We're a small volunteer workshop that builds assistive devices and fits them to people ourselves. I need a left prosthetic hand for adults who have lost their fingers and thumb but kept the wrist and part of the palm. The wearer's own wrist works it: bend the wrist down and all five digits close, let it up and they open. Nothing to charge. We'd build about 20 a year, each scaled to its wearer, so a new size mustn't mean new tooling.

The first wearer's arm is 50 mm wide at the wrist and 64 mm wide 130 mm further up. What's left of the palm is 60 mm wide near the wrist and 68 mm at its end, 65 mm ahead of the wrist joint; it's about 38 mm thick at the heel and 18 mm at the end. The wrist goes 55° back and 35° down. It gives 5 N m comfortably and 6.5 N m for a hard squeeze. The hand has to shut fully within that movement and not block the wrist going back. Keep it under 200 mm from wrist joint to longest fingertip, no more than 150 mm from the joint toward the elbow, and under 450 g. Nothing hard should bear on the palm or forearm.

It should hold half a kilo, typically a drinks can 66 mm across. People also lean on their hands, so an open fingertip or thumb has to survive a 50 N push backward. It's worn all day, with sweat and the odd shower of rain. We need to adjust each digit by itself at the fitting. If one digit fails, the others have to keep working until we can repair it, at a kitchen table with ordinary hand tools.

The designer's answer:

**What the wrist can give**

The wrist is the only source of work, so its travel and torque come first. Closing a finger takes about 72° at the knuckle and 83° at the middle joint. With tendon levers that fit inside a finger, that is about 25 mm of line.

The lines cross the wrist through guides 21.8 mm above its axis and enter a clamp block on the forearm about 30 mm above it. With the wrist straight, their lever is about 26 mm. From 27° back to 31° down is 58°, or 1.01 rad, and draws about 25 mm. A 15 mm lever would draw only 15 mm and leave the fingers half open. A 40 mm lever would draw plenty, but 5 N m over five lines would then be 5 / (5 × 0.040) = 25 N each. I estimate that bending the lines and stretching the return cords takes about that much.

**Five lines, each clamped by itself**

One pull could be shared through balance bars, which even out the force when one digit meets the object first. But when a line breaks, its bar tips and the neighbouring digit goes slack too. The brief wants the others to keep working, so each digit has its own 2 mm nylon line under its own M3 set screw. That also gives separate adjustment. The price is that the first digit to touch can take more than its share. At worst one line takes the whole hard squeeze: 6.5 / 0.020 = 325 N, or 45 MPa under its ferrule, too much for ABS. The ferrule needs a wider seat.

Monofilament is smooth and a cup-point screw can bite into it without cutting strands. It is also stiff. Its ways from the back of the hand to the pins are therefore 4 mm wide (3.2 mm for the thumb), and the lips it slides round have a 5 mm radius.

**Grip force**

At a hard squeeze each line pulls 6.5 / (5 × 0.025) = 52 N in mid-travel, and 65 N with the hand shut, where the lever is down to 20 mm. I estimate losses of 3 N m at the wrist, or 24 N per line. The rest acts on about 6.5 mm at the middle joint: 28 × 6.5 / 55 = 3.3 N at a fingertip, about 13 N from four fingers. At 5 N m it is 40 N per line and about 2 N per fingertip.

Opening is left to 2 mm elastic cords of about 4 N on a 4.5 mm lever. That gives 18 N mm at each joint, and the weight of a digit takes less than half of it.

**Fingers**

Each finger has a 28 mm phalanx and a fingertip of 50 to 60 mm whose end has a fixed bend. A third joint would share the same 25 mm of line and add another pivot to wear. The tendon has a longer lever at the knuckle (9 to 12.5 mm) than at the middle joint (5 to 8 mm), so the knuckle closes first and the tip then wraps round the object.

The pitch is 24 mm. Screw heads make a middle joint 19 mm wide, which leaves 5 mm between neighbours. At the knuckles a screw per finger would have its head buried between lugs, so one 3 mm stainless pin runs through all four. Its bent end lies in the cheek, and two set screws from below hold it, one between ring and little finger and one between index and middle finger. With the first alone, a pin that broke at the ring finger could slide out and free three fingers. Middle joints and thumb base turn on aluminium Chicago screws with 5 mm barrels. The barrel is as long as the fork is wide, 16 mm, so tightening the screw does not pinch the joint.

**A 50 N push backward**

The middle finger is the worst. The push acts 54 mm beyond the middle joint and 82 mm from the knuckle, which makes 4.1 N m there. A horn on the phalanx meets a wall on the palm 6.6 to 9.6 mm above the pin: 4100 / 8.1 = 506 N on 6 × 3 mm, or 28 MPa. At the middle joint, 2700 N mm on a 5.7 mm lever puts about 29 MPa on the stop faces. ABS yields near 40 MPa. The knuckle pin sees 506 / (2 × 7.1) = 36 MPa in shear, but 506 × 10 / 8 = 633 N mm across its slot, or 239 MPa in bending. Soft 304 yields near 215, so the pin must be hard-drawn wire.

**Shell and wrist pivot**

The wearer's palm ends 65 mm ahead of the wrist. The room for it runs to 68 mm and the knuckle pin sits at 93.5 mm, which leaves length for the horns' wall and the rising tendon ways. A 2 mm leather lining covers the ceiling and sides of that room. Its front wall would stand bare 3 mm beyond the palm's end, so a flat 2 mm leather facing is glued to it, which leaves the palm 1 mm and hangs 1.5 mm below the wall's lower edge. Another leather closes the underside, and its belly deepens from 3.5 to 11.5 mm toward the wrist to oppose the fingertips.

An ABS ear clamped directly by the wrist bolt would either bind or creep loose. Here the nut clamps only steel: spacer, washer, journal, washer. The ear turns on the 8 mm journal in an acetal bush 4 mm long. Each side carries up to 5 × 65 / 2 = 163 N, so the bush sees 163 / (8 × 4) = 5 MPa, and it can be replaced.

**Cuff, bars and straps**

A rigid forearm shell would put hard edges on the skin. Leather of 2 mm, open underneath, follows the arm, but it cannot carry a hinge. Two ABS bars, 6.5 × 16 mm, take the bending along its sides. Two hook-and-loop straps close the cuff through stainless wire loops, held in copper keepers under the bars.

**Making twenty a year**

Moulds would have to be cut again for each wearer, so the plastic pieces are filament-printed in ABS and the leathers are cut flat and then formed, all but the wall's facing, which stays flat.

- Palm: printed on its flat rim, with bush seats reamed in line.
- Finger phalanges: solid, on their sides, so the layers run up through the horn. The thumb's is printed on its belly.
- Fingertips: on their flat backs, then dipped in rubber at the gripping end.
- Side bars: solid, on edge. The cable block stands on its front face, so the line holes print nearly upright.
- Keepers: cut from 1 mm copper sheet and closed round their loops with pliers. Loops and knuckle pin are bent wire.

Screws, nuts, washers, spacers, bushes, inserts and ferrules are bought.

**Assembly and repair**

The cable block goes on the cuff first, then keepers, bars and their ten Chicago screws. The digits are built on the bench and fitted to the palm. The palm joins the forearm at the two wrist bolts. Cords go in last: each elastic is tied round its own post, and each tendon is clamped with its digit held shut and the wrist 5° short of full closure. Spare line is tucked into holes in the bars.

To change a finger, free its two cords, loosen the pin's two set screws and draw the pin. There is no wiring.

**Check against the brief**

None of the changes called for above or below is in the model yet: it still has the narrow cuff and wrist spacing and leathers shaped over forms, and it lacks the padded cuff lining.

- Fit: met for the palm, missed on the arm. The cuff is 51 mm wide inside at the front and 65 mm at the rear, but its screw heads take 3 mm of that, which leaves it at least 2 mm too narrow; the lined palm room is 60.5 mm wide and 42 mm deep at the heel, 68.5 and 21 mm at the end. Before release, cuff, bars and wrist pivots must be set wider apart, with room for the heads and a lining over them. How far has to be worked out together with the lining's thickness: over the top of the arm it either pushes the wrist below its pivots or lifts the cable block, which lengthens the lines' lever. The palm's ears, the block's saddle and the ways of the spare line have to follow.
- Wrist travel: met. The hand is shut at 31° down, and the bridge meets the cable block only at 64° back.
- Length: met, under 182 mm to the middle fingertip and 135 mm toward the elbow.
- Mass: about 380 g estimated; to be weighed.
- Nothing hard on palm or forearm: missed on the forearm. Ten Chicago heads, 1.5 mm high, and three block screw heads, 1 mm high, lie inside the cuff, and the bars' bare ends and the wrist bolts' heads stand 2 mm or less off the wrist. A sleeve would only soften all this: before release the cuff needs a removable padded lining that covers the heads and reaches forward over bar ends and bolts. In the palm's room the front wall has its leather facing.
- Half a kilo in a 66 mm can: to be tested. The full 13 N needs the hard squeeze, not the comfortable 5 N m, and wet or dusty tips may let the can slip. At 5 N m, 8 N from either side asks for friction of 4.9 / (2 × 8) = 0.31; tips that fall short need a grippier dip.
- 50 N backward: to be tested. The stresses in the ABS leave a margin, but the bond between printed layers is unproven, and the knuckle pin needs its harder wire.
- Separate adjustment, hand tools: met. Each line has its own set screw and each elastic its own post; hex keys, screwdrivers, spanners and pliers do.
- One digit failing: met for breaks. Cords, links and middle joint are each digit's own. If the knuckle pin breaks at the middle or ring finger, a set screw holds the piece on either side; if it breaks at the index or little finger, only that finger hangs on the loose end. Either way a break costs one finger. A digit jammed open stops the wrist until its set screw is loosened, so the wearer must carry the key.
- Sweat and rain: to be tested. The leather will need drying. The four aluminium Chicago screws through the copper keepers would corrode, and must be stainless.
- Twenty a year without tooling: met for the plastic pieces, missed for the simple forms that each new size of cuff and palm leather is shaped over. These leathers should be shaped damp on the finished bars and palm, packed out with sandbags; a trial must show whether they keep their shape.

Two more weak spots remain. The stiff lines may leave the middle joints partly bent when the hand is open; if that keeps the can out, the cords must be stronger or the lines thinner. The bars are weakest at the holes for spare line, at about 24 MPa in bending. The holes' edges roughly double that, past yield, so loops on the cuff must replace them.

design.py (build123d, millimetres) builds the pieces and their assembly, and ends with product, the parts list, where each made piece names the folder of its shop programs. Its other words: bodies: what moves as one, the first standing still; joins: how the copies of a body hold; joints: a tree, each at 0 in the pose drawn; stops: copies that meet at the end of a range; couples: gears, screws, belts and cables; cables: drawn only; order: each copy with the way it comes from, and how far; show: about six seconds of the product at work; yearly: how many are made in a year; spec: the ratings, loads, sizes and flows of such a product; drives: what moves each axis; tools: tool points with their payload. Part 1 of 2:

FILE: design.py
"""A wrist-powered left partial-hand prosthesis, printed in ABS on a leather cuff."""

from math import copysign, cos, hypot, radians, sin, tan

from build123d import *


# Chicago screws: 5 mm barrel, M4 thread
HEAD_D, HEAD_H, BARREL_D, CHICAGO_THREAD, CHICAGO_SCREW_L = 9.5, 1.5, 5, 4, 6
BARREL_HOLE, CUFF_POST_L, JOINT_POST_DEPTH, CUFF_POST_DEPTH = 5.3, 7, 7, 6.5
LEAD_IN = 0.4  # at the mouths of the bores

# Tendons of nylon line, and elastic return cords, which are fitted at 1.6 times their free length and pull about 4 N
TENDON_D, ELASTIC_D, CORD_HOLE = 2, 2, 2.6
LIP_R = 5  # each lip that a cord turns round, so that the cord bends on three diameters
FERRULE_D, FERRULE_L = 4, 5
KNOT_D, KNOT_L = 5, 6  # an overhand knot in the elastic

# Phalanges: origin on the rear pin, the digit points to -y, its back is +z
PHALANX_L, THUMB_PHALANX_L, PHALANX_W, PHALANX_R, PHALANX_TOP = 28, 25, 9.4, 6.3, 7
FORK_W, FORK_DEPTH = 10, 6.6
NOSE_L = 5  # the shoulder that stops the fingertip at straight
HORN_W, HORN_L, HORN_TOP, HORN_R = 6, 7, 9.6, 3
THUMB_HORN_W = 8
HEEL_R = 0.8  # a finger's horn leans back, and stands on a heel as wide as the link, with this radius at its root
HUB_R, HUB_Z = 4.5, -1  # both cords run in a groove round each pin, on a hub that keeps the elastic's lever at 4.5 mm or more
ELASTIC_Z = HUB_Z + HUB_R + CORD_HOLE / 2
GROOVE_FLOOR = -3.9  # between hub and keel, so that the closed fingertip doesn't pinch the tendon
# A keel carries the tendon, whose lever is 9 to 12.5 mm at the knuckle and 5 to 8 mm at the middle joint: the knuckle closes first and stays closed
KEEL_W, KEEL_Z, TUNNEL_Z, KEEL_FLARES = 7.4, -9.8, -6.2, (40, 30)
KEEL_REAR, KEEL_FRONT = 10.5, 8.5  # from the nearer pin

# Fingertips: origin on the pin
TIP_W, TIP_R, TIP_CHAMFER, TIP_CORNER_R = 16, 7.5, 1.3, 5
TIP_L = {"index": 57, "middle": 60, "ring": 55, "little": 50, "thumb": 53}
PAD_FROM, PAD_DOME = 21, 6
# the rounded end, from its tip back: distance, half width, underside, back, fullness
PAD_ROWS = [(0, 7.2, -14.6, -2.5, 2.5), (6, 7.3, -14.2, -1, 2.4), (12, 7.3, -12.8, 2.3, 2.4), (17, 7.4, -10.2, 5.1, 2.5), (22, 7.6, -7.9, 7.2, 2.6), (26, 7.9, -7.3, 8, 3)]
PAD_ROOT = (8.3, -7.9, 8.1, 5)  # the rubber dip on this end is a thin, smooth coat
CORD_SLOT_W, CORD_SLOT_TO, CORD_SLOT_FLOOR = 3.2, 19, 3.4
KNOT_DIVE, KNOT_SEAT, KNOT_BORE = 55, 8, 6  # from the slot's end the elastic dives at this angle, and this far, to its knot
TENDON_Z, TIP_FLARE, POCKET_W, POCKET_FROM, POCKET_TO, POCKET_ROOF = -3.7, 45, 4.6, 12, 19.5, -1.2
POCKET_KNEE = -4  # below this the pocket's end slopes like the knot's bore, so that the crimped ferrule swings in on its line

# Palm: origin in the middle of the wrist axis
RIM_Z = -15
KNUCKLE_X, KNUCKLE_Y, KNUCKLE_Z, KNUCKLE_W, FINGER_PITCH = -3.5, -93.5, -8, 99, 24
FINGER_X = [KNUCKLE_X + (i - 1.5) * FINGER_PITCH for i in range(4)]
LUG_R, LUG_FOOT = 7, 3
WALL_FRONT, WALL_BACK, WALL_TOP, LEDGE_FRONT, LEDGE_TOP = 2, 6, 11, 0.5, 8  # from the knuckle pin
KNUCKLE_STOP, THUMB_STOP = 18, 0  # the angles at which the horns meet the wall, which is solid behind them: 50 N backward at a fingertip
KNUCKLE_LIMITS = [80, 90, 90, 90, 42]  # the angles at which the bellies meet the backs of their slots; index and thumb stop opposite each other
MIDDLE_LIMIT = 92
TENDON_BORES = [4] * 4 + [3.2]  # in its way through the palm the stiff line has room to curve, and slides back when the digit opens
TENDON_EXITS = [[(0, -2, -8.3), (0, 10.7, -9.1)]] * 4 + [[(0, -2, -7.9), (0, 10.5, -8.7)]]  # each tendon's way leaves the palm round this corner, from its digit's pin
TENDON_MOUTHS = [(-33, -69.5, 1.8), (-10.5, -69.5, 1.8), (9, -69.5, 1.8), (29.5, -69.5, 1.8), (-36, -40.3, 2.5)]  # and enters it here: x, y, height above the back
ELASTIC_RISES = [(35, 12)] * 4 + [(65, 8)]  # behind the wall each elastic's way rises toward its post: angle and length
PIN_D, PIN_HOLE, PIN_BEND_R, PIN_LEG, PIN_SUNK = 3, 3.3, 4.5, 9, 1.8
PIN_SCREW_LEAN = 35  # two set screws from below hold the pin, also if it breaks, and free it when a finger is changed
RIGHT_SIDE = [(KNUCKLE_X + KNUCKLE_W / 2, -74), (44.2, -55), (41.2, -36)]
LEFT_SIDE = [(KNUCKLE_X - KNUCKLE_W / 2, -62), (-51, -43), (-45.5, -27)]
EAR_IN, EAR_OUT, EAR_R, EAR_FROM = 34, 38.4, 9, -11
EAR_TOP, EAR_FOOT = (-21, 13), (-22, RIM_Z)
SHELL_REAR, DOME_BASE = -20, -18
# back of the hand: y, middle, half width, top, fullness on the left and on the right
DOME_ROWS = [(-89, -3.5, 60, 1.5, 5.5, 6), (-78, -3.5, 58, 1.5, 4.5, 5.5), (-66, -3.7, 54, 4.5, 3.2, 4.5), (-54, -3.8, 51, 10, 2.4, 3.6), (-42, -3.8, 49, 14.8, 2.3, 3.2),
             (-31, -3.2, 46, 17.5, 2.6, 3.2), (SHELL_REAR - 1, -2, 43.5, 18.7, 3, 3.2)]
BRIDGE_L, BRIDGE_FALL = 15, 3
BRIDGE = [(-48, RIM_Z), (-48, 5), (-35, 20), (-20, 25), (20, 25), (32, 20.5), (43, 7), (43, RIM_Z)]
WINDOW_W, WINDOW_L, WINDOW_Y, WINDOW_FLOOR = 38, 6, -27.5, 19
GUIDE_Z, GUIDE_PITCH, GUIDE_FRONTS, GUIDE_FLARE = 21.8, 6, [-19.5, -7, 1.5, 10, 18.5], 35
# room for the wearer's hand, front and rear: y, left wall, right wall, ceiling, haunch
ROOM = [(-68, -41, 32, -0.2, 4), (SHELL_REAR, -34.5, 30, 15.5, 15)]
ROOM_R, RIM_CHAMFER = 5, 1.3
THUMB_AT, THUMB_YAW, THUMB_ROLL, THUMB_LIFT, THUMB_ROOT = (-60, -41.5, -5), -88, -22, -3, 18
THUMB_GUSSET, THUMB_CHIN = 14, 8.5  # these back the thumb's two stops
PALM_SCREWS = [(-40.5, -29), (-42, -37), (-43, -47), (-44, -56), (35, -29), (35.4, -37), (35.8, -47), (36.2, -56)]
PALM_SCREW, PALM_PILOT = (3.5, 13, 6.6, 2.9), 2.7  # thread, length, head and its height
CORD_SCREW, CORD_PILOT, CORD_WASHER = (2.2, 6.5, 4.2, 1.8), 1.7, (8, 2.7, 0.8)
POST_D, POST_H = 4.5, 3.2  # each elastic is tied round a post of its own with a clove hitch; screw and washer seat on the post and nip both turns
POSTS = [(1, 0.68, -24), (2, 0.35, -29), (4, 0.8, -24), (5, 0.25, -31), (1, 0.33, -30.5)]  # for each digit: facet of the bridge, share of its width, and y

# Leather
LEATHER_T, LEATHER_HOLE, SHEET_HALF = 2, 3.8, 56
LINING_R, LINING_LEAN = 2.1, 9
FACING_GAP, FACING_DROP = 0.5, 1.5  # the front wall's facing fits inside the lining, and hangs below the wall's lower edge
# outlines seen from above: x, y and the corner's radius
PALM_LEATHER = [(-41.5, -14, 1.5), (-50, -31, 35), (-50, -78, 8), (43, -78, 8), (43, -40, 100), (37.5, -14, 1.5), (-2, -19.5, 200)]
SAG_FROM, SAG_TO, SAG_ANGLE, SAG_R, BELLY_R = -36.5, 30.5, 27, 6, 16
SAG = [(-78, 3.5), (SHELL_REAR, 11.5)]  # y and depth: the belly deepens to a heel, which keeps what the fingers hold from rolling out toward the wrist
LINING = [(-37.5, -4, 2), (-42, -4, 4), (-52.5, -23, 25), (-52.5, -65, 2), (44.5, -65, 2), (47.5, -32, 80), (44.5, -9, 6), (33.5, -4, 2),
          (33.5, SHELL_REAR, 0), (-37.5, SHELL_REAR, 0)]

# Forearm: origin in the middle of the wrist axis, the elbow toward +y. Bars, cuff and straps are sized to one wearer, whose affected arm is slim
BAR_IN, BAR_T, BAR_H, BAR_L, BAR_SPLAY = 27, 6.5, 16, 121, 3.3
BAR_SCREWS = [24.5 + 20.5 * i for i in range(5)]
TUCK_HOLES = [(a + b) / 2 for a, b in zip(BAR_SCREWS, BAR_SCREWS[1:])]
# Wrist pivot: the nut clamps only steel (spacer in the bar, washer, journal, washer), and the ear turns on the journal in a bush that can be changed
BOLT_D, BOLT_L, BOLT_SEAT, BOLT_HEAD = 5, 18, 29.5, (9.5, 2.75)
WASHER_D, WASHER_T = 15, 1.2
SPACER_D, SPACER_L, JOURNAL_L, BUSH_D, BUSH_L, BUSH_PLAY = 8, 3, 5, 10, 4, 0.06
PRESS = 0.05  # spacer and bush are this much larger than their reamed seats
SPACER_SEAT, BUSH_SEAT = SPACER_D - PRESS, BUSH_D - PRESS
BAR_FACE = BOLT_SEAT + SPACER_L
JOURNAL_FROM = BAR_FACE + WASHER_T
JOURNAL_TO = JOURNAL_FROM + JOURNAL_L
CUFF_FRONT, CUFF_REAR, CUFF_REAR_LEAN = 8, 133, 6
CUFF_TOP, CUFF_RISE, CROWN_R, CROWN_ANGLE = 21, 11.5, 35, 40
BILGE_Z, BILGE_R, BILGE_ANGLE, SLIT = -5, 13, 80, 4
FRONT_NOTCH, REAR_NOTCH = (11, 16), (14, 13)  # half width and depth
KEEPER_T, KEEPER_W, KEEPER_TOP, KEEPER_KNEE, KEEPER_LEAN, KEEPER_BEND_R, KEEPER_LEG, KEEPER_CURL = 1, 28, 7.5, -8.4, 30, 2, 11, 280
KEEPER_HOOK = 180  # the curl before it is closed round the loop
KEEPER_Y = BAR_SCREWS[1], BAR_SCREWS[4]
KEEPER_BED = KEEPER_W + 0.4
TUCK_X = (KEEPER_T + BAR_T) / 2  # the holes for the spare tendon ends stand midway between the keepers' beds and the bar's outer face
LOOP_WIRE, LOOP_L, LOOP_W, LOOP_R, LOOP_GAP, LOOP_TILT = 3, 35, 13, 3.5, 0.4, 22
EYE_R = LOOP_WIRE / 2 + 0.1
STRAP_T, STRAP_W, STRAP_EYE, STRAP_SEAM, STRAP_ENDS = 1.5, 29, 25, 5, (19, 29)  # each strap's sewn eye and its outer layer

# Cable block
SADDLE_T, SADDLE_FRONT, SADDLE_HALF, SADDLE_SIDE, SADDLE_APEX, SADDLE_R = 4.3, 14, 26.5, 34, 86, 10
SADDLE_DROP = 9
BLOCK_H, BLOCK_L, BLOCK_TOP_W, BLOCK_R = 11.5, 23, 22, 4
BLOCK_FOOT, BLOCK_FOOT_W = 4, (44, 34)  # below the crown; width at the front and the rear
MOUTH_W, MOUTH_H, MOUTH_DEPTH = 19, 6, 3
LINE_PITCH, LINE_H, LINE_HOLE = 3.4, 5.5, 2.3
DIMPLE, LINE_GAP = 0.6, 1.2  # each set screw kinks its tendon into a dimple in the tunnel's floor, and its cup point bites until this gap is left
DIMPLE_FLOOR = LINE_H - LINE_HOLE / 2 - DIMPLE
SET_SCREW_D, SET_SCREW_L, SET_SCREW_HOLE, SET_SCREW_ROWS = 3, 6, 3.1, (9, 16.5)
INSERT_D, INSERT_L = 4, 4
BLOCK_SCREWS = [(-32, 25), (32, 25), (0, 64)]  # angle from the crown, and y
BLOCK_SCREW_D, BLOCK_SCREW_L, BLOCK_HOLE, NUT_SEAT_D, NUT_SEAT_H = 4, 10, 4.5, 9, 4
BLOCK_SCREW_HEAD = (12, 1)  # wide and thin, it beds in the leather and lies smooth on the skin

# Ways of the cords. Spare tendon ends: side, hole in the bar, arch over the cuff
SPARE_ENDS = [(-1, 0, [(-27, 38, 22), (-19, 43, 31), (-11, 43, 34)]), (-1, 1, [(-28, 53, 23), (-17, 51, 35), (-7, 46, 37)]), (-1, 2, [(-29, 71, 24), (-17, 60, 37), (-4, 49, 39)]),
              (1, 2, [(32, 72, 23), (21, 62, 36), (7, 49, 37)]), (1, 1, [(30, 54, 22), (21, 51, 32), (10, 45, 35)])]
# Over the back of the hand, for each digit: x, y and height above it. The bows pull flat as the wrist bends, but stay as drawn here
TENDON_RUNS = [[(-10, -50, 7), (-25, -64.5, 5)], [(-0.5, -50.5, 7), (-3.5, -63, 6)], [(13, -52.5, 7.5), (13, -63.5, 5)], [(25, -48, 9), (31.5, -64.5, 5)], [(-23, -42.5, 3), (-31.5, -43.5, 5)]]
# elastics: the side of its post on which each lies, and its tail
ELASTIC_TAILS = [(1, []), (1, [(-52, -9, 43), (-39, -20, 28)]), (1, [(59, -17, 27), (47, -18, 26), (37, -19.5, 24)]), (1, [(53, -19, -1), (47, -21, 9), (41, -24.5, 15)]), (-1, [])]
# where each finger's elastic lies over the bridge's edge and the back: share of its run, and height above the straight line
ELASTIC_RUNS = [[(0.25, 0), (0.7, 0)], [(0.15, 1.5), (0.7, 0.5)], [(0.2, 3), (0.7, 1)], [(0.25, 0), (0.7, 0)], []]

PALM_PITCH, WRIST_BACK, WRIST_HEIGHT = 18, 27, 24
WRIST_TRAVEL, WRIST_STOP = 58, -37.3
# each digit: first and second joint, open and closed. Closed, the thumb presses on the index, and middle and ring finger on the palm leather
DIGITS = {name: (open_, (limit, shut)) for (name, open_, shut), limit in
          zip([("index", (27, 2), 66), ("middle", (27, 22), 83), ("ring", (31, 19), 83), ("little", (20, 46), 90), ("thumb", (0, 0), 73.5)], KNUCKLE_LIMITS)}

PALM = Pos(0, 0, WRIST_HEIGHT) * Rot(-PALM_PITCH, 0, 0)
FOREARM = PALM * Rot(WRIST_BACK, 0, 0)
THUMB = Pos(THUMB_AT) * Rot(0, 0, THUMB_YAW) * Rot(0, THUMB_ROLL, 0) * Rot(THUMB_LIFT, 0, 0)
ROOTS = [Pos(x, KNUCKLE_Y, KNUCKLE_Z) for x in FINGER_X] + [THUMB]
BAR = Pos(BAR_IN, 0, 0) * Rot(0, 0, -BAR_SPLAY)
ALONG_X = Rot(0, 90, 0)
BELOW = (Align.CENTER, Align.CENTER, Align.MAX)
ABOVE = (Align.CENTER, Align.CENTER, Align.MIN)


def polar(length, angle):
    return Vector(length * cos(radians(angle)), length * sin(radians(angle)))


def across(y):
    """The plane across the arm at y; its sketch coordinates are x and z."""
    return Plane.XZ.offset(-y)


def between(rows, y):
    """The row of sizes at y, on straight lines through the given rows."""
    a, b = next((pair for pair in zip(rows, rows[1:]) if y <= pair[1][0]), rows[-2:])
    return [u + (v - u) * (y - a[0]) / (b[0] - a[0]) for u, v in zip(a[1:], b[1:])]


def oval(middle, half, low, high, fullness, angles):
    """Points on an outline between an ellipse (fullness 2) and a rectangle; fullness is given for left and right."""
    rays = [(r, fullness[r.X > 0]) for r in (polar(1, a) for a in angles)]
    rays = [r / (abs(r.X) ** n + abs(r.Y) ** n) ** (1 / n) for r, n in rays]
    return [(middle + half * r.X, (high + low) / 2 + (high - low) / 2 * r.Y) for r in rays]


def over_dome(x, y, lift):
    """A point that far above the back of the hand."""
    middle, half, top, *fullness = between(DOME_ROWS, y)
    n = fullness[x > middle]
    return x, y, DOME_BASE + (top - DOME_BASE) * (1 - (abs(x - middle) / half) ** n) ** (1 / n) + lift


def runs(line, offset=0):
    """A bent sheet's section is a start, a heading and legs of (flat, turn to the left, radius).
    Gives the points of its flats (two) and bends (three), offset to the left."""
    at, heading, legs = line
    at, out = Vector(at), []
    for flat, turn, radius in legs:
        if flat:
            out.append([p + polar(offset, heading + 90) for p in (at, at + polar(flat, heading))])
            at += polar(flat, heading)
        if radius:
            r = copysign(radius, turn)
            centre = at + polar(r, heading + 90)
            out.append([centre - polar(r - offset, heading + turn * k + 90) for k in (0, 0.5, 1)])
            at = centre - polar(r, heading + turn + 90)
        heading += turn
    return out


def section(y, line, thickness=None, offset=0):
    """The face of a sheet that lies to the right of its line, or of all that the line encloses."""
    path = runs(line, offset)
    back = [run[::-1] for run in runs(line, offset - thickness)[::-1]] if thickness else []
    ring = [*path, [path[-1][-1], back[0][0]], *back, [back[-1][-1], path[0][0]]] if back else [*path, [path[-1][-1], path[0][0]]]
    return across(y) * Face(Wire([Edge.make_line(*run) if len(run) == 2 else Edge.make_three_point_arc(*run) for run in ring]))


def cuff_top(y):
    return CUFF_TOP + y * tan(radians(CUFF_RISE))


def cuff_line(y):
    """The outside of the cuff, from the slit round over the top."""
    half, crown, bilge = BAR_IN + y * tan(radians(BAR_SPLAY)), radians(CROWN_ANGLE), radians(BILGE_ANGLE)
    shoulder_r = (half - CROWN_R * sin(crown)) / (1 - sin(crown))
    side = cuff_top(y) - CROWN_R * (1 - cos(crown)) - shoulder_r * cos(crown) - BILGE_Z
    flap = (half - BILGE_R * (1 - cos(bilge)) - SLIT / 2) / sin(bilge)
    shoulder = (CROWN_ANGLE - 90, shoulder_r)
    return ((-SLIT / 2, BILGE_Z - BILGE_R * sin(bilge) - flap * cos(bilge)), 90 + BILGE_ANGLE,
            [(flap, -BILGE_ANGLE, BILGE_R), (side, *shoulder), (0, -2 * CROWN_ANGLE, CROWN_R), (0, *shoulder), (side, -BILGE_ANGLE, BILGE_R), (flap, 0, 0)])


def on_crown(angle, y):
    """A place on the cuff's crown, z pointing out of the leather."""
    a = radians(angle)
    normal = Vector(sin(a), -cos(a) * tan(radians(CUFF_RISE)), cos(a))
    return Plane((CROWN_R * sin(a), y, cuff_top(y) - CROWN_R * (1 - cos(a))), (cos(a), 0, -sin(a)), normal).location


def vault(y, foot):
    """The legs of the room under the shell, from foot above the rim on the left to the same on the right."""
    left, right, ceiling, haunch = between(ROOM, y)
    corner = ROOM_R + haunch * cos(radians(45))
    wall = ceiling - RIM_Z - corner - foot
    return left, right, wall, [(wall, -45, ROOM_R), (haunch, -45, ROOM_R), (right - left - 2 * corner, -45, ROOM_R), (haunch, -45, ROOM_R)]


def room_line(y):
    left, _, wall, legs = vault(y, RIM_CHAMFER)
    slant = hypot(2 * RIM_CHAMFER, 2 * RIM_CHAMFER)
    return (left - 2 * RIM_CHAMFER, RIM_Z - RIM_CHAMFER), 45, [(slant, 45, 0), *legs, (wall, 45, 0), (slant, 0, 0)]


def lining_line(y):
    left, right, wall, legs = vault(y, LINING_R)
    return (-SHEET_HALF, RIM_Z), 0, [(SHEET_HALF + left - LINING_R, 90, LINING_R), *legs, (wall, 90, LINING_R), (SHEET_HALF - right - LINING_R, 0, 0)]


def palm_leather_line(y):
    a, (depth,) = radians(SAG_ANGLE), between(SAG, y)
    slope = (depth - (SAG_R + BELLY_R) * (1 - cos(a))) / sin(a)
    belly = SAG_TO - SAG_FROM - 2 * (slope * cos(a) + (SAG_R + BELLY_R) * sin(a))
    return ((-SHEET_HALF, RIM_Z - LEATHER_T), 0,
            [(SHEET_HALF + SAG_FROM, -SAG_ANGLE, SAG_R), (slope, SAG_ANGLE, BELLY_R), (belly, SAG_ANGLE, BELLY_R), (slope, -SAG_ANGLE, SAG_R), (SHEET_HALF - SAG_TO, 0, 0)])


def keeper_line(curl=KEEPER_CURL):
    """The keeper's face toward the side bar, from its top down and round the loop. Less curl leaves a straight tail."""
    tail = radians(KEEPER_CURL - curl) * (LOOP_WIRE + KEEPER_T) / 2
    return (KEEPER_T, KEEPER_TOP), -90, [(KEEPER_TOP - KEEPER_KNEE, -KEEPER_LEAN, KEEPER_BEND_R), (KEEPER_LEG, curl, LOOP_WIRE / 2), (tail, 0, 0)]


KEEPER_EYE = runs(keeper_line(), LOOP_WIRE / 2)[-1][0]
STRAP_BAR = KEEPER_EYE + polar(LOOP_W, 180 + LOOP_TILT)
STRAP_Y = [(BAR * Pos(STRAP_BAR.X, y, 0)).position.Y for y in KEEPER_Y]


def strap_line(y, end):
    """The strap's inner face: from its sewn end round the right loop, across, through the left loop and back."""
    half = BAR_IN + STRAP_BAR.X + y * tan(radians(BAR_SPLAY))
    eye, knee = radians(STRAP_EYE), EYE_R + STRAP_T
    slant = (EYE_R - 0.1 + EYE_R * cos(eye) - knee * (1 - cos(eye))) / sin(eye)
    start = half - (EYE_R + knee) * sin(eye) - slant * cos(eye) - STRAP_SEAM
    return ((start, STRAP_BAR.Y + EYE_R - 0.1), 0,
            [(STRAP_SEAM, -STRAP_EYE, knee), (slant, 180 + STRAP_EYE, EYE_R), (2 * half - 0.3, 180, EYE_R + (STRAP_T + 0.1) / 2), (half + end, 0, 0)])


def front_strap_line(y):
    return strap_line(y, STRAP_ENDS[0])


def rear_strap_line(y):
    return strap_line(y, STRAP_ENDS[1])


def on_bridge(facet, share, y):
    """A place on a facet of the bridge's shoulders, z pointing out."""
    (x0, z0), (x1, z1) = BRIDGE[facet], BRIDGE[facet + 1]
    along, fall = Vector(x1 - x0, 0, z1 - z0), Vector(0, BRIDGE_L, BRIDGE_FALL) / BRIDGE_L
    return Plane(Vector(x0, SHELL_REAR, z0) + along * share + fall * (y - SHELL_REAR), along, along.cross(fall)).location


def guide(i, share):
    """A point in tendon guide i, counted from the thumb's side: 0 at the bridge's rear, 1 at its front."""
    rear = (i - 2) * GUIDE_PITCH
    return Vector(rear + share * (GUIDE_FRONTS[i] - rear), SHELL_REAR - share * BRIDGE_L, GUIDE_Z - share * BRIDGE_FALL)


def local(place, *point):
    return (place * Pos(*point)).position


def tendon_way(i):
    """The corners of digit i's way through the palm, from under its pin up to the back of the hand."""
    return [*[local(ROOTS[i], *point) for point in TENDON_EXITS[i]], Vector(over_dome(*TENDON_MOUTHS[i]))]


def elastic_way(i):
    """The same for its elastic, which runs level under the wall."""
    rise = radians(ELASTIC_RISES[i][0])
    corner = Vector(0, FORK_DEPTH + BEND_R * tan(rise / 2), ELASTIC_Z)
    aim = (ROOTS[i].inverse() * CORD_SEATS[i]).position - corner
    up = Vector(aim.X, aim.Y).normalized() * cos(rise) + Vector(0, 0, sin(rise))
    return [local(ROOTS[i], *point) for point in ((0, WALL_FRONT, ELASTIC_Z), corner, corner + up * ELASTIC_RISES[i][1])]


BEND_R = LIP_R + CORD_HOLE / 2
CORD_SEATS = [on_bridge(*post) for post in POSTS]
KNOT_AT = Pos(0, -CORD_SLOT_TO, ELASTIC_Z) * Rot(90 + KNOT_DIVE, 0, 0) * Pos(0, 0, KNOT_SEAT)  # in a fingertip, z along the cord
BLOCK = on_crown(0, SADDLE_FRONT)
BLOCK_SEATS = [on_crown(*place) for place in BLOCK_SCREWS]
SET_SCREWS = [BLOCK * Pos((i - 2) * LINE_PITCH, SET_SCREW_ROWS[1 - i % 2], BLOCK_H) for i in range(5)]
PIN_SCREWS = [Pos(KNUCKLE_X + s * FINGER_PITCH, KNUCKLE_Y, KNUCKLE_Z) * Rot(180 + PIN_SCREW_LEAN, 0, 0) for s in (1, -1)]  # on the pin's axis, z out of the palm
PIN_INSERTS = [place * Pos(0, 0, LUG_R - 0.3) for place in PIN_SCREWS]


def mouths(part, *diameters):
    """The round edges at which bores of these diameters leave flat faces."""
    return part.edges().filter_by(GeomType.CIRCLE).filter_by(lambda e: e.is_closed and any(abs(2 * e.radius - d) < 0.01 for d in diameters))


def cord_tube(corners, bore=CORD_HOLE):
    """The room for a cord that bends round these corners."""
    with BuildPart(mode=Mode.PRIVATE) as tube:
        with BuildLine() as path:
            FilletPolyline(*corners, radius=LIP_R + bore / 2)
        with BuildSketch(Plane(corners[0], z_dir=corners[1] - corners[0])):
            Circle(bore / 2)
        sweep(path=path.line)
    return tube.part


def bell_hole(start, end, flares, beyond=0.1, bore=CORD_HOLE):
    """The room for a cord from start to end. Each mouth is rounded out through the angle of its flare, and runs on as a cone."""
    along = Vector(end) - Vector(start)
    with BuildPart(mode=Mode.PRIVATE) as hole:
        with BuildSketch(Plane.XZ):
            with BuildLine():
                throats, ends = [], []
                for z, out, flare in zip((0, along.length), (-1, 1), map(radians, flares)):
                    throat = (bore / 2, z - out * LIP_R * sin(flare))
                    mouth = (bore / 2 + LIP_R * (1 - cos(flare)), z)
                    if flare:
                        TangentArc(throat, mouth, tangent=(0, out))
                    Polyline(mouth, (mouth[0] + beyond * tan(flare), z + out * beyond), (0, z + out * beyond))
                    throats.append(throat)
                    ends.append((0, z + out * beyond))
                Line(*throats)
                Line(*ends)
            make_face()
        revolve(axis=Axis.Z)
    return Plane(start, z_dir=along) * hole.part


def pin_path():
    """The knuckle pin's centre line in x and y, from its bent end on the little finger's side."""
    half = KNUCKLE_W / 2 - PIN_SUNK
    return [(half, PIN_LEG), (half, 0), (-half, 0)]


def make_palm():
    with BuildPart() as palm:
        # back of the hand, bridge and wrist ears, trimmed to the outline seen from above
        for y, middle, half, top, *fullness in DOME_ROWS:
            with BuildSketch(across(y)):
                with BuildLine():
                    arch = Spline(oval(middle, half, 2 * DOME_BASE - top, top, fullness, range(0, 181, 15)))
                    Line(arch @ 1, arch @ 0)
                make_face()
        loft()
        with BuildSketch(across(SHELL_REAR)) as bridge:
            Polygon(*BRIDGE[::-1], align=None)
            fillet(bridge.vertices().filter_by_position(Axis.Y, 0, 30), 4)
        extrude(amount=hypot(BRIDGE_L, BRIDGE_FALL), dir=Vector(0, -BRIDGE_L, -BRIDGE_FALL).normalized())
        with BuildSketch(Plane.YZ.offset(EAR_IN), Plane.YZ.offset(-EAR_IN - 12)):
            Circle(EAR_R)
            Polygon(EAR_FOOT, (EAR_FOOT[0] + 4, RIM_Z), polar(EAR_R, -70), polar(EAR_R, 80), EAR_TOP, align=None)
        extrude(amount=12)
        with BuildSketch(Plane.XY.offset(RIM_Z)):
            with BuildLine():
                right = Spline(*RIGHT_SIDE, (EAR_OUT, EAR_FROM), tangents=[(0, 1), (0, 1)])
                left = Spline(*LEFT_SIDE, (-EAR_OUT, EAR_FROM), tangents=[(0, 1), (0, 1)])
                Polyline(right @ 1, (EAR_OUT, 2 * EAR_R), (-EAR_OUT, 2 * EAR_R), left @ 1)
                Polyline(right @ 0, (RIGHT_SIDE[0][0], KNUCKLE_Y), (LEFT_SIDE[0][0], KNUCKLE_Y), left @ 0)
            make_face()
        extrude(amount=50, mode=Mode.INTERSECT)

        # knuckle lugs, and the wall that the horns stop on
        with BuildSketch(Plane.YZ.offset(KNUCKLE_X)):
            with Locations((KNUCKLE_Y, KNUCKLE_Z)):
                Circle(LUG_R)
                Polygon((-LUG_FOOT, -LUG_R), (WALL_BACK, -LUG_R), (WALL_BACK, WALL_TOP), (WALL_FRONT, WALL_TOP), (WALL_FRONT, LEDGE_TOP),
                        (LEDGE_FRONT, LEDGE_TOP), (LEDGE_FRONT, 0), polar(LUG_R, 215), align=None)
        extrude(amount=KNUCKLE_W / 2, both=True)

        # thumb fork
        with BuildSketch(Plane(THUMB * Plane.YZ.location)):
            Circle(TIP_R)
            Polygon(polar(TIP_R, 245), (0, -THUMB_CHIN), (THUMB_ROOT, -THUMB_CHIN), (THUMB_ROOT, TIP_R), (THUMB_GUSSET, TIP_R), (WALL_BACK, WALL_TOP),
                    (WALL_FRONT, WALL_TOP), (WALL_FRONT, TIP_R), (0, TIP_R), align=None)
        extrude(amount=TIP_W / 2, both=True)
        split(bisect_by=Plane.XY.offset(RIM_Z))

        # room for the hand
        loft([section(y, room_line(y)) for y in (ROOM[0][0], SHELL_REAR + 1)], ruled=True, mode=Mode.SUBTRACT)

        # for each digit: its slot, whose back stops the phalanx when it is closed, and the ways for elastic and tendon
        for i, (root, limit, bore) in enumerate(zip(ROOTS, KNUCKLE_LIMITS, TENDON_BORES)):
            with BuildSketch(Plane(root * Plane.YZ.location)):
                Circle(FORK_DEPTH)
                Polygon((-12, 0), (FORK_DEPTH, 0), (FORK_DEPTH, FORK_DEPTH), (WALL_FRONT, FORK_DEPTH), (WALL_FRONT, 12), (-12, 12), align=None)
                with Locations(Rot(0, 0, limit) * Pos(0, -PHALANX_R)):
                    Rectangle(12, 18, align=(Align.MAX, Align.MIN))
            extrude(amount=FORK_W / 2, both=True, mode=Mode.SUBTRACT)
            start, corner, mouth = tendon_way(i)
            add(cord_tube([start, corner, (corner + mouth) / 2], bore), mode=Mode.SUBTRACT)
            add(bell_hole((corner + mouth) / 2, mouth, (0, GUIDE_FLARE), 1.5, bore), mode=Mode.SUBTRACT)
            add(cord_tube(elastic_way(i)), mode=Mode.SUBTRACT)

        # bores of the three axes, and in each cheek a bed for the knuckle pin's bent end
        with Locations(Pos(KNUCKLE_X, KNUCKLE_Y, KNUCKLE_Z) * ALONG_X):
            Cylinder(PIN_HOLE / 2, KNUCKLE_W, mode=Mode.SUBTRACT)
        for s in (-1, 1):
            with BuildSketch(Plane.XY.offset(KNUCKLE_Z)):
                with Locations((KNUCKLE_X + s * KNUCKLE_W / 2, KNUCKLE_Y)):
                    bed = PIN_SUNK + PIN_D / 2
                    corners = [(s, -PIN_HOLE / 2), (s, PIN_LEG + 0.5), (-s * bed, PIN_LEG + 0.5), (-s * bed, PIN_BEND_R), (-s * (PIN_SUNK + PIN_BEND_R), PIN_D / 2),
                               (-s * (PIN_SUNK + PIN_BEND_R), -PIN_HOLE / 2)]
                    Polygon(*corners[::s], align=None)
            extrude(amount=PIN_HOLE / 2 + 0.1, both=True, mode=Mode.SUBTRACT)
        with Locations(THUMB * ALONG_X):
            Cylinder(BARREL_HOLE / 2, TIP_W + 2, mode=Mode.SUBTRACT)
        with Locations(THUMB * Pos(TIP_W / 2, 0, 0) * ALONG_X, THUMB * Pos(-TIP_W / 2, 0, 0) * Rot(0, -90, 0)):
            Cylinder(HEAD_D / 2 + 0.5, 6, align=ABOVE, mode=Mode.SUBTRACT)
        with Locations(ALONG_X):
            Cylinder(BUSH_SEAT / 2, 2 * EAR_OUT + 2, mode=Mode.SUBTRACT)
        chamfer(mouths(palm, PIN_HOLE, BARREL_HOLE, BUSH_SEAT), LEAD_IN)

        # tendon guides in the bridge, and the window over them
        for i in range(5):
            add(bell_hole(guide(i, 0), guide(i, 1), (GUIDE_FLARE, GUIDE_FLARE), 1.5), mode=Mode.SUBTRACT)
        with BuildSketch(Plane.XY.offset(WINDOW_FLOOR)):
            with Locations((0, WINDOW_Y)):
                RectangleRounded(WINDOW_W, WINDOW_L, 1)
        extrude(amount=10, mode=Mode.SUBTRACT)

        # posts for the elastics, and holes for the set screws' inserts and the tapping screws
        with Locations(*[seat * Pos(0, 0, POST_H) for seat in CORD_SEATS]):
            Cylinder(POST_D / 2, POST_H + 1, align=BELOW)
            Cylinder(CORD_PILOT / 2, CORD_SCREW[1] + 0.7, align=BELOW, mode=Mode.SUBTRACT)
        with Locations(*PIN_SCREWS):
            Cylinder(SET_SCREW_HOLE / 2, LUG_R, align=ABOVE, mode=Mode.SUBTRACT)
        with Locations(*[place * Pos(0, 0, -INSERT_L) for place in PIN_INSERTS]):
            Cylinder(INSERT_D / 2, 2 * INSERT_L, align=ABOVE, mode=Mode.SUBTRACT)
        with Locations(*[(x, y, RIM_Z) for x, y in PALM_SCREWS]):
            Cylinder(PALM_PILOT / 2, PALM_SCREW[1] - 2 * LEATHER_T + 1.3, align=ABOVE, mode=Mode.SUBTRACT)
    return palm.part


def phalanx(length, rear_hole, stop, horn_w):
    with BuildPart() as link:
        with BuildSketch(Plane.YZ):
            Rectangle(length + NOSE_L, PHALANX_TOP, align=(Align.MAX, Align.MIN))
            SlotCenterPoint((-length / 2, 0), (0, 0), 2 * PHALANX_R)
        extrude(amount=PHALANX_W / 2, both=True)
        with Locations((0, -KEEL_REAR, 0)):
            Box(KEEL_W, length - KEEL_REAR - KEEL_FRONT, -KEEL_Z, align=(Align.CENTER, Align.MAX, Align.MAX))
        # horn: its back meets the palm's wall when the digit is open
        with BuildSketch(Plane.YZ.rotated((-stop, 0, 0))) as horn:
            with Locations((WALL_FRONT, 0)):
                Rectangle(HORN_L, HORN_TOP, align=(Align.MAX, Align.MIN))
            fillet(horn.vertices().group_by(Axis.X)[0].sort_by(Axis.Y)[-1], HORN_R)
        extrude(amount=horn_w / 2, both=True)
        if stop:
            with BuildSketch(Plane.YZ) as heel:
                Rectangle(PHALANX_R, PHALANX_TOP, align=(Align.MIN, Align.MIN))
                with Locations(Rot(0, 0, -stop) * Pos(WALL_FRONT, 0)):
                    Rectangle(PHALANX_R, 2 * HORN_TOP, align=(Align.MIN, Align.CENTER), mode=Mode.SUBTRACT)
                Circle(PHALANX_R)
                fillet(heel.vertices().filter_by_position(Axis.Y, HUB_R, PHALANX_R).sort_by(Axis.X)[-1], HEEL_R)
            extrude(amount=PHALANX_W / 2, both=True)
        with Locations(Pos(PHALANX_W / 2, 0, 0) * ALONG_X):
            Hole(rear_hole / 2)
        with Locations(Pos(PHALANX_W / 2, -length, 0) * ALONG_X):
            Hole(BARREL_HOLE / 2)
        chamfer(mouths(link, rear_hole, BARREL_HOLE), LEAD_IN)
        # both cords lie in a groove round each pin, and in a tunnel between
        with BuildSketch(Plane.YZ):
            roof = ELASTIC_Z + CORD_HOLE / 2
            for end, out in ((Rot(0, 0, -stop) * Pos(0, ELASTIC_Z if stop else roof), Align.MIN), (Pos(-length, roof), Align.MAX)):
                with Locations(end):
                    Rectangle(2 * PHALANX_R, 3 * PHALANX_R, align=(out, Align.MAX))
            for y, reach, out in ((0, KEEL_REAR, Align.MAX), (-length, KEEL_FRONT, Align.MIN)):
                with Locations((y, GROOVE_FLOOR)):
                    Rectangle(reach, PHALANX_R, align=(out, Align.MAX))
            with Locations((0, HUB_Z), (-length, HUB_Z)):
                Circle(HUB_R, mode=Mode.SUBTRACT)
        extrude(amount=CORD_HOLE / 2, both=True, mode=Mode.SUBTRACT)
        with Locations(Pos(0, WALL_FRONT, ELASTIC_Z) * Rot(90, 0, 0)):
            Cylinder(CORD_HOLE / 2, length + 2 * WALL_FRONT, align=ABOVE, mode=Mode.SUBTRACT)
        if stop:
            # under the heel the groove's roof is round
            with Locations(Rot(-stop, 0, 0) * Pos(0, 0, ELASTIC_Z) * Rot(-90, 0, 0)):
                Cylinder(CORD_HOLE / 2, PHALANX_R, align=ABOVE, mode=Mode.SUBTRACT)
        add(bell_hole((0, -KEEL_REAR, TUNNEL_Z), (0, KEEL_FRONT - length, TUNNEL_Z), KEEL_FLARES), mode=Mode.SUBTRACT)
    return link.part


def make_finger_phalanx():
    return phalanx(PHALANX_L, PIN_HOLE, KNUCKLE_STOP, HORN_W)


def make_thumb_phalanx():
    return phalanx(THUMB_PHALANX_L, BARREL_HOLE, THUMB_STOP, THUMB_HORN_W)


def fingertip(length):
    with BuildPart() as tip:
        # square root with the fork's ears
        with BuildSketch(Plane.YZ) as side:
            with Locations((TIP_R, 0)):
                Rectangle(TIP_R + PAD_FROM, 2 * TIP_R, align=(Align.MAX, Align.CENTER))
            fillet(side.vertices().group_by(Axis.X)[-1].sort_by(Axis.Y)[0], TIP_R)
            fillet(side.vertices().group_by(Axis.X)[-1].sort_by(Axis.Y)[-1], TIP_CORNER_R)
        extrude(amount=TIP_W / 2, both=True)
        rims = [e for e in tip.edges() if abs(e.center().X) > TIP_W / 2 - 0.01 and e.center().Y > 1 - PAD_FROM]
        chamfer(rims, TIP_CHAMFER)
        # rounded, bent end, flat on its back
        rows, shank = [*PAD_ROWS, (length - PAD_FROM, *PAD_ROOT)], length - PAD_FROM - PAD_DOME
        stations = [(PAD_DOME * (1 - cos(radians(a))), sin(radians(a))) for a in range(10, 90, 20)] + [(PAD_DOME + shank * i / 10, 1) for i in range(11)]
        for back, size in stations:
            half, low, high, fullness = between(rows, back)
            shrink = (high - low) * (1 - size) / 2
            with BuildSketch(across(back - length)):
                with BuildLine():
                    Spline(oval(0, half * size, low + shrink, high - shrink, (fullness, fullness), range(-90, 270, 15)), periodic=True)
                make_face()
        loft()
        with Locations((0, -length / 2, TIP_R)):
            Box(2 * TIP_W, 2 * length, TIP_R, align=ABOVE, mode=Mode.SUBTRACT)
        # the fork's socket: round above the pin, up to the stop face, and straight below it
        with BuildSketch(Plane.YZ):
            Circle(FORK_DEPTH)
            for front, reach in ((NOSE_L, Align.MIN), (FORK_DEPTH, Align.MAX)):
                with Locations((-front, 0)):
                    Rectangle(3 * TIP_R, 2 * TIP_R, align=(Align.MIN, reach))
        extrude(amount=FORK_W / 2, both=True, mode=Mode.SUBTRACT)
        with Locations(ALONG_X):
            Cylinder(BARREL_HOLE / 2, 2 * TIP_W, mode=Mode.SUBTRACT)
        chamfer(mouths(tip, BARREL_HOLE).filter_by(lambda e: abs(e.center().X) > FORK_W / 2 + 1), LEAD_IN)
        # the elastic lies in a slot on the back, and dives to its knot in a bore from below
        with BuildSketch(Plane.XY.offset(CORD_SLOT_FLOOR)):
            SlotOverall(2 * CORD_SLOT_TO, CORD_SLOT_W, rotation=90)
        extrude(amount=TIP_R, mode=Mode.SUBTRACT)
        add(cord_tube([Vector(0, 0, ELASTIC_Z), Vector(0, -CORD_SLOT_TO, ELASTIC_Z), local(KNOT_AT, 0, 0, 1)]), mode=Mode.SUBTRACT)
        with Locations(KNOT_AT):
            Cylinder(KNOT_BORE / 2, 3 * KNOT_L, align=ABOVE, mode=Mode.SUBTRACT)
        # the tendon enters close to the pin, and ends in the pocket for its ferrule
        add(bell_hole((0, -FORK_DEPTH, TENDON_Z), (0, -POCKET_FROM, TENDON_Z), (TIP_FLARE, 0)), mode=Mode.SUBTRACT)
        with BuildSketch(Plane.YZ):
            knee = Vector(-POCKET_TO, POCKET_KNEE)
            lip = knee - polar(TIP_R, KNOT_DIVE)
            Polygon((-POCKET_FROM, POCKET_ROOF), (-POCKET_TO, POCKET_ROOF), knee, lip, (-POCKET_FROM, lip.Y), align=None)
        extrude(amount=POCKET_W / 2, both=True, mode=Mode.SUBTRACT)
    return tip.part


def make_index_fingertip():
    return fingertip(TIP_L["index"])


def make_middle_fingertip():
    return fingertip(TIP_L["middle"])


def make_ring_fingertip():
    return fingertip(TIP_L["ring"])


def make_little_fingertip():
    return fingertip(TIP_L["little"])


def make_thumb_tip():
    return fingertip(TIP_L["thumb"])


def make_side_bar():
    """Origin on the inner face at the wrist axis; the same bar serves left and right."""
    hinge = BAR.inverse()
    with BuildPart() as bar:
        with BuildSketch(Plane.YZ):
            Rectangle(BAR_L, BAR_H, align=(Align.MIN, Align.CENTER))
            Circle(BAR_H / 2)
        extrude(amount=BAR_T)
        with Locations(*[Pos(BAR_T, y, 0) * ALONG_X for y in BAR_SCREWS]):
            Hole(BARREL_HOLE / 2)
        with Locations(*[(TUCK_X, y, BAR_H / 2) for y in TUCK_HOLES]):
            Hole(LINE_HOLE / 2)
        # beds that keep the strap keepers square; the rear one runs out at the bar's end
        for y, length in zip(KEEPER_Y, (KEEPER_BED, BAR_L)):
            with Locations((0, y - KEEPER_BED / 2, 0)):
                Box(2 * KEEPER_T, length, BAR_H, align=(Align.CENTER, Align.MIN, Align.CENTER), mode=Mode.SUBTRACT)
        # seat of the spacer, square to the wrist axis; the bolt's head is sunk away from the skin
        with Locations(hinge * Pos(BOLT_SEAT, 0, 0) * ALONG_X):
            Cylinder(SPACER_SEAT / 2, 3 * BAR_T, mode=Mode.SUBTRACT)
            Cylinder(BOLT_HEAD[0] / 2 + 0.25, BAR_T, align=BELOW, mode=Mode.SUBTRACT)
        with Locations(hinge * Pos(BAR_FACE, 0, 0) * ALONG_X):
            Box(2 * BAR_H, 2 * EAR_R + 2, BAR_T, align=ABOVE, mode=Mode.SUBTRACT)
        chamfer(mouths(bar, BARREL_HOLE).filter_by(lambda e: e.center().X < BAR_T / 2), LEAD_IN)
        chamfer(mouths(bar, SPACER_SEAT).sort_by(Axis.X)[-1], LEAD_IN)
    return bar.part


def make_cable_block():
    with BuildPart() as block:
        # saddle that follows the cuff
        loft([section(y, cuff_line(y), offset=SADDLE_T) for y in (SADDLE_FRONT - 1, SADDLE_APEX)], ruled=True)
        with BuildSketch(Plane.XY.offset(BAR_H / 2 + 3)) as plan:
            Polygon((-SADDLE_HALF, SADDLE_FRONT), (SADDLE_HALF, SADDLE_FRONT), (SADDLE_HALF, SADDLE_SIDE), (0, SADDLE_APEX), (-SADDLE_HALF, SADDLE_SIDE), align=None)
            fillet(plan.vertices().filter_by_position(Axis.Y, SADDLE_SIDE, SADDLE_APEX), SADDLE_R)
        extrude(amount=40, mode=Mode.INTERSECT)
        # raised block that clamps the tendons
        for y, foot in zip((-1, BLOCK_L), BLOCK_FOOT_W):
            with BuildSketch(Plane(BLOCK * across(y).location)) as hump:
                Polygon((-foot / 2, -BLOCK_FOOT), (foot / 2, -BLOCK_FOOT), (BLOCK_TOP_W / 2, BLOCK_H), (-BLOCK_TOP_W / 2, BLOCK_H), align=None)
                fillet(hump.vertices().group_by(Axis.Y)[-1], BLOCK_R)
        loft(ruled=True)
        split(bisect_by=across(SADDLE_FRONT), keep=Keep.BOTTOM)
        split(bisect_by=Plane(BLOCK).offset(-SADDLE_DROP))
        loft([section(y, cuff_line(y)) for y in (SADDLE_FRONT - 1, SADDLE_APEX)], ruled=True, mode=Mode.SUBTRACT)
        with Locations(BLOCK * Pos(0, 0, LINE_H)):
            Box(MOUTH_W, 2 * MOUTH_DEPTH + 2, MOUTH_H, mode=Mode.SUBTRACT)
        with Locations(*[BLOCK * Pos((i - 2) * LINE_PITCH, 0, LINE_H) * Rot(-90, 0, 0) for i in range(5)]):
            Cylinder(LINE_HOLE / 2, BLOCK_L + 1, align=ABOVE, mode=Mode.SUBTRACT)
        with Locations(*SET_SCREWS):
            Cylinder(SET_SCREW_HOLE / 2, BLOCK_H - DIMPLE_FLOOR, align=BELOW, mode=Mode.SUBTRACT)
            Cylinder(INSERT_D / 2, INSERT_L, align=BELOW, mode=Mode.SUBTRACT)
        with Locations(*[seat * Pos(0, 0, NUT_SEAT_H) for seat in BLOCK_SEATS]):
            Cylinder(NUT_SEAT_D / 2, BLOCK_H, align=ABOVE, mode=Mode.SUBTRACT)
            Cylinder(BLOCK_HOLE / 2, 3 * SADDLE_T, mode=Mode.SUBTRACT)
    return block.part


def make_cuff():
    with BuildPart() as cuff:
        loft([section(y, cuff_line(y), LEATHER_T) for y in (CUFF_FRONT, CUFF_REAR + 5)], ruled=True)
        split(bisect_by=Plane((0, CUFF_REAR, 0), (1, 0, 0), (0, -1, -tan(radians(CUFF_REAR_LEAN)))))
        # corners cut off at both ends of the slit
        with BuildSketch():
            for y, way, (half, depth) in ((CUFF_FRONT - 1, 1, FRONT_NOTCH), (CUFF_REAR + 3, -1, REAR_NOTCH)):
                Polygon((-way * half, y), (way * half, y), (0, y + way * depth), align=None)
        extrude(amount=-40, mode=Mode.SUBTRACT)
        with Locations(*[Rot(0, turn, 0) * BAR * Pos(0, y, 0) * ALONG_X for turn in (0, 180) for y in BAR_SCREWS]):
            Cylinder(BARREL_HOLE / 2, 4 * LEATHER_T, mode=Mode.SUBTRACT)
        with Locations(*BLOCK_SEATS):
            Cylinder(BLOCK_HOLE / 2, 4 * LEATHER_T, mode=Mode.SUBTRACT)
    return cuff.part


def palm_sheet(line, outline, lean=0):
    """A formed leather under the palm, trimmed to an outline at the rim; a lean keeps the trim near square to a sloping sheet."""
    ys = [y for _, y, _ in outline]
    with BuildPart() as sheet:
        loft([section(y, line(y), LEATHER_T) for y in (min(ys) - 3, max(ys) + 1)], ruled=True)
        with BuildSketch(Plane.XY.offset(RIM_Z)) as plan:
            Polygon(*[(x, y) for x, y, _ in outline], align=None)
            for x, y, radius in outline:
                if radius:
                    fillet(plan.vertices().sort_by(lambda v: hypot(v.X - x, v.Y - y))[0], radius)
        extrude(amount=40, dir=Vector(0, 0, 1).rotate(Axis.X, lean), both=True, mode=Mode.INTERSECT)
        with Locations(*[(x, y, RIM_Z) for x, y in PALM_SCREWS]):
            Cylinder(LEATHER_HOLE / 2, 2 * LEATHER_T, align=BELOW, mode=Mode.SUBTRACT)
    return sheet.part


def make_palm_leather():
    return palm_sheet(palm_leather_line, PALM_LEATHER)


def make_lining():
    return palm_sheet(lining_line, LINING, LINING_LEAN)


def make_wall_facing():
    """A flat leather on the front wall of the room for the hand."""
    y = ROOM[0][0] + LEATHER_T / 2
    left, _, wall, legs = vault(y, -FACING_DROP)
    line = (left, RIM_Z - FACING_DROP), 90, [*legs, (wall, 0, 0)]
    with BuildPart() as facing:
        extrude(section(y, line, offset=-LEATHER_T - FACING_GAP), amount=LEATHER_T / 2, both=True)
    return facing.part


def make_keeper(curl=KEEPER_CURL):
    """Origin on the side bar's inner face at the screw."""
    with BuildPart() as keeper:
        extrude(section(0, keeper_line(curl), KEEPER_T), amount=KEEPER_W / 2, both=True)
        with Locations(ALONG_X):
            Cylinder(BARREL_HOLE / 2, 4 * KEEPER_T, mode=Mode.SUBTRACT)
    return keeper.part


def make_strap_loop():
    """Origin in the middle of the butted side, which lies in the keeper."""
    with BuildPart() as loop:
        with BuildLine() as path:
            FilletPolyline((0, LOOP_GAP / 2), (0, LOOP_L / 2), (LOOP_W, LOOP_L / 2), (LOOP_W, -LOOP_L / 2), (0, -LOOP_L / 2), (0, -LOOP_GAP / 2), radius=LOOP_R)
        with BuildSketch(across(LOOP_GAP / 2)):
            Circle(LOOP_WIRE / 2)
        sweep(path=path.line)
    return loop.part


def strap(line, middle):
    with BuildPart() as band:
        loft([section(y, line(y), STRAP_T) for y in (middle - STRAP_W / 2, middle + STRAP_W / 2)], ruled=True)
    return band.part


def make_front_strap():
    return strap(front_strap_line, STRAP_Y[0])


def make_rear_strap():
    return strap(rear_strap_line, STRAP_Y[1])


def make_knuckle_pin():
    points = pin_path()
    with BuildPart() as pin:
        with BuildLine() as path:
            FilletPolyline(*points, radius=PIN_BEND_R)
        with BuildSketch(Plane(points[0], z_dir=Vector(points[1]) - Vector(points[0]))):
            Circle(PIN_D / 2)
        sweep(path=path.line)
    return pin.part


# Bought parts: z = 0 is the face that bears on the work

def domed_head(d, h, rim):
    with BuildSketch(Plane.XZ) as profile:
        with BuildLine():
            Polyline((0, h), (0, 0), (d / 2, 0), (d / 2, rim))
            TangentArc((0, h), (d / 2, rim), tangent=(1, 0))
        make_face()
    return profile.sketch


def chicago_post(grip, depth):
    with BuildPart() as post:
        revolve(domed_head(HEAD_D, HEAD_H, HEAD_H / 2), Axis.Z)
        Cylinder(BARREL_D / 2, grip, align=BELOW)
        with Locations((0, 0, -grip)):
            Cylinder(CHICAGO_THREAD / 2, depth, align=ABOVE, mode=Mode.SUBTRACT)
    return post.part


def make_joint_post():
    return chicago_post(TIP_W, JOINT_POST_DEPTH)


def make_cuff_post():
    return chicago_post(CUFF_POST_L, CUFF_POST_DEPTH)


def make_chicago_screw():
    with BuildPart() as screw:
        revolve(domed_head(HEAD_D, HEAD_H, HEAD_H / 2), Axis.Z)
        Cylinder(CHICAGO_THREAD / 2, CHICAGO_SCREW_L, align=BELOW)
        with Locations((0, 0, HEAD_H)):
            Box(0.9, HEAD_D, 1.2, mode=Mode.SUBTRACT)
    return screw.part


def button_screw(d, length, head_d, head_h, key):
    with BuildPart() as screw:
        revolve(domed_head(head_d, head_h, head_h / 6), Axis.Z)
        Cylinder(d / 2, length, align=BELOW)
        with BuildSketch(Plane.XY.offset(head_h)):
            RegularPolygon(key / 2, 6, major_radius=False)
        extrude(amount=-0.55 * key, mode=Mode.SUBTRACT)
    return screw.part


def make_wrist_bolt():
    return button_screw(BOLT_D, BOLT_L, *BOLT_HEAD, 3)


def make_block_screw():
    return button_screw(BLOCK_SCREW_D, BLOCK_SCREW_L, *BLOCK_SCREW_HEAD, 2.5)

def tapping_screw(d, length, head_d, head_h):
    with BuildPart() as screw:
        revolve(domed_head(head_d, head_h, head_h / 2), Axis.Z)
        Cylinder(d / 2, length - 0.8 * d, align=BELOW)
        with Locations((0, 0, -length)):
            Cone(0.1 * d, d / 2, 0.8 * d, align=ABOVE)
        with Locations((0, 0, head_h)):
            for turn in (0, 90):
                Box(d, d / 4, head_h, rotation=(0, 0, turn), mode=Mode.SUBTRACT)
    return screw.part


def make_palm_screw():
    return tapping_screw(*PALM_SCREW)


def make_cord_screw():
    return tapping_screw(*CORD_SCREW)


def make_set_screw():
    with BuildPart() as screw:
        Cylinder(SET_SCREW_D / 2, SET_SCREW_L, align=BELOW)
        chamfer(screw.edges().sort_by(Axis.Z)[0], 0.35)
        with BuildSketch():
            RegularPolygon(0.75, 6, major_radius=False)
        extrude(amount=-2, mode=Mode.SUBTRACT)
        with Locations((0, 0, -SET_SCREW_L)):
            Cone(0.7, 0, 0.4, align=ABOVE, mode=Mode.SUBTRACT)
    return screw.part


def make_lock_nut():
    with BuildPart() as nut:
        with BuildSketch():
            RegularPolygon(4, 6, major_radius=False)
        extrude(amount=4.7)
        Cylinder(3.75, 6.2, align=ABOVE)
        fillet(nut.edges().sort_by(Axis.Z)[-1], 0.6)
        Hole(BOLT_D / 2)
    return nut.part


def make_acorn_nut():
    with BuildPart() as nut:
        with BuildSketch():
            RegularPolygon(3.5, 6, major_radius=False)
        extrude(amount=3.2)
        Cylinder(3.3, 8, align=ABOVE)
        fillet(nut.edges().sort_by(Axis.Z)[-1], 3.2)
        Cylinder(BLOCK_SCREW_D / 2, 4.8, align=ABOVE, mode=Mode.SUBTRACT)
    return nut.part


def ring(outside, bore, length, align=ABOVE):
    with BuildPart() as tube:
        Cylinder(outside / 2, length, align=align)
        Hole(bore / 2)
    return tube.part


def make_washer():
    return ring(WASHER_D, BARREL_HOLE, WASHER_T)


def make_bar_spacer():
    return ring(SPACER_D, BARREL_HOLE, SPACER_L)


def make_wrist_journal():
    return ring(SPACER_D, BARREL_HOLE, JOURNAL_L)


def make_wrist_bush():
    return ring(BUSH_D, SPACER_D + BUSH_PLAY, BUSH_L)


def make_cord_washer():
    return ring(*CORD_WASHER)


def make_insert():
    return ring(INSERT_D, SET_SCREW_D, INSERT_L, BELOW)


def make_ferrule():
    return ring(FERRULE_D, TENDON_D, FERRULE_L)


def make_knot():
    with BuildPart() as knot:
        Cylinder(KNOT_D / 2, KNOT_L, align=ABOVE)
        fillet(knot.edges().filter_by(GeomType.CIRCLE), ELASTIC_D / 2)
        Hole(ELASTIC_D / 2)
    return knot.part


# Places of the moving links
LINK_L = [PHALANX_L] * 4 + [THUMB_PHALANX_L]
FIRSTS = [PALM * root * Rot(open_[0], 0, 0) for root, (open_, _) in zip(ROOTS, DIGITS.values())]
SECONDS = [first * Pos(0, -length, 0) * Rot(open_[1], 0, 0) for first, length, (open_, _) in zip(FIRSTS, LINK_L, DIGITS.values())]
SIDES = [FOREARM * Rot(0, turn, 0) for turn in (0, 180)]
# the left keepers are turned end for end, so that they too hang down
KEEPERS = [FOREARM * Pos(s * BAR_IN, 0, 0) * Rot(0, 0, -s * BAR_SPLAY) * Pos(0, y, 0) * Rot(0, 0, 90 - 90 * s) for y in KEEPER_Y for s in (1, -1)]
# Chicago pivots: z points from the screw's head to the post's
PIVOTS = [place * ALONG_X for place in SECONDS[:4]] + [place * Rot(0, -90, 0) for place in (SECONDS[4], PALM * THUMB)]
RIVETS = [side * BAR * Pos(0, y, 0) * ALONG_X for side in SIDES for y in BAR_SCREWS]
SET_SCREW_TIPS = [FOREARM * place * Pos(0, 0, DIMPLE_FLOOR + LINE_GAP - BLOCK_H) for place in SET_SCREWS] + [PALM * place * Pos(0, 0, PIN_D / 2) for place in PIN_SCREWS]
INSERTS = [*[FOREARM * place for place in SET_SCREWS], *[PALM * place for place in PIN_INSERTS]]
POST_TOPS = [PALM * seat * Pos(0, 0, POST_H) for seat in CORD_SEATS]
FLIP = Rot(180, 0, 0)

if __name__ == "__main__":
    finger_phalanx, side_bar, keeper, strap_loop = make_finger_phalanx(), make_side_bar(), make_keeper(), make_strap_loop()
    joint_post, cuff_post, chicago_screw, set_screw = make_joint_post(), make_cuff_post(), make_chicago_screw(), make_set_screw()
    wrist_bolt, wrist_bush, washer, lock_nut = make_wrist_bolt(), make_wrist_bush(), make_washer(), make_lock_nut()
    block_screw, acorn_nut, palm_screw, cord_screw = make_block_screw(), make_acorn_nut(), make_palm_screw(), make_cord_screw()
    bar_spacer, wrist_journal, cord_washer, insert = make_bar_spacer(), make_wrist_journal(), make_cord_washer(), make_insert()
    ferrule, knot = make_ferrule(), make_knot()
    assembly = Compound(children=[
        FOREARM * make_cuff(),  # Cuff-1
        *[side * BAR * side_bar for side in SIDES],  # Side bar
        *[place * keeper for place in KEEPERS],  # Strap keeper
        *[place * Pos(KEEPER_EYE.X, 0, KEEPER_EYE.Y) * Rot(0, 180 - LOOP_TILT, 0) * strap_loop for place in KEEPERS],  # Strap loop
        FOREARM * make_front_strap(),  # Front strap-1
        FOREARM * make_rear_strap(),  # Rear strap-1
        *[place * Pos(0, 0, -LEATHER_T) * FLIP * cuff_post for place in RIVETS],  # Cuff post
        *[place * Pos(0, 0, BAR_T) * chicago_screw for place in RIVETS],  # Cuff screw
        FOREARM * make_cable_block(),  # Cable block-1
        *[FOREARM * seat * Pos(0, 0, -LEATHER_T) * FLIP * block_screw for seat in BLOCK_SEATS],  # Block screw
        *[FOREARM * seat * Pos(0, 0, NUT_SEAT_H) * acorn_nut for seat in BLOCK_SEATS],  # Acorn nut
        *[place * insert for place in INSERTS],  # Insert
        *[place * Pos(0, 0, SET_SCREW_L) * set_screw for place in SET_SCREW_TIPS],  # Set screw
        *[side * Pos(BOLT_SEAT, 0, 0) * ALONG_X * FLIP * wrist_bolt for side in SIDES],  # Wrist bolt
        *[side * Pos(BOLT_SEAT, 0, 0) * ALONG_X * bar_spacer for side in SIDES],  # Bar spacer
        *[side * Pos(JOURNAL_FROM, 0, 0) * ALONG_X * wrist_journal for side in SIDES],  # Wrist journal
        *[side * Pos((EAR_IN + EAR_OUT - BUSH_L) / 2, 0, 0) * ALONG_X * wrist_bush for side in SIDES],  # Wrist bush
        *[side * Pos(x, 0, 0) * ALONG_X * washer for x in (BAR_FACE, JOURNAL_TO) for side in SIDES],  # Wrist washer
        *[side * Pos(JOURNAL_TO + WASHER_T, 0, 0) * ALONG_X * lock_nut for side in SIDES],  # Lock nut
        PALM * make_palm(),  # Palm-1
        PALM * make_lining(),  # Lining-1
        PALM * make_wall_facing(),  # Wall facing-1
        PALM * make_palm_leather(),  # Palm leather-1
        *[PALM * Pos(x, y, RIM_Z - 2 * LEATHER_T) * FLIP * palm_screw for x, y in PALM_SCREWS],  # Palm screw
        *[top * cord_washer for top in POST_TOPS],  # Cord washer
        *[top * Pos(0, 0, CORD_WASHER[2]) * cord_screw for top in POST_TOPS],  # Cord screw
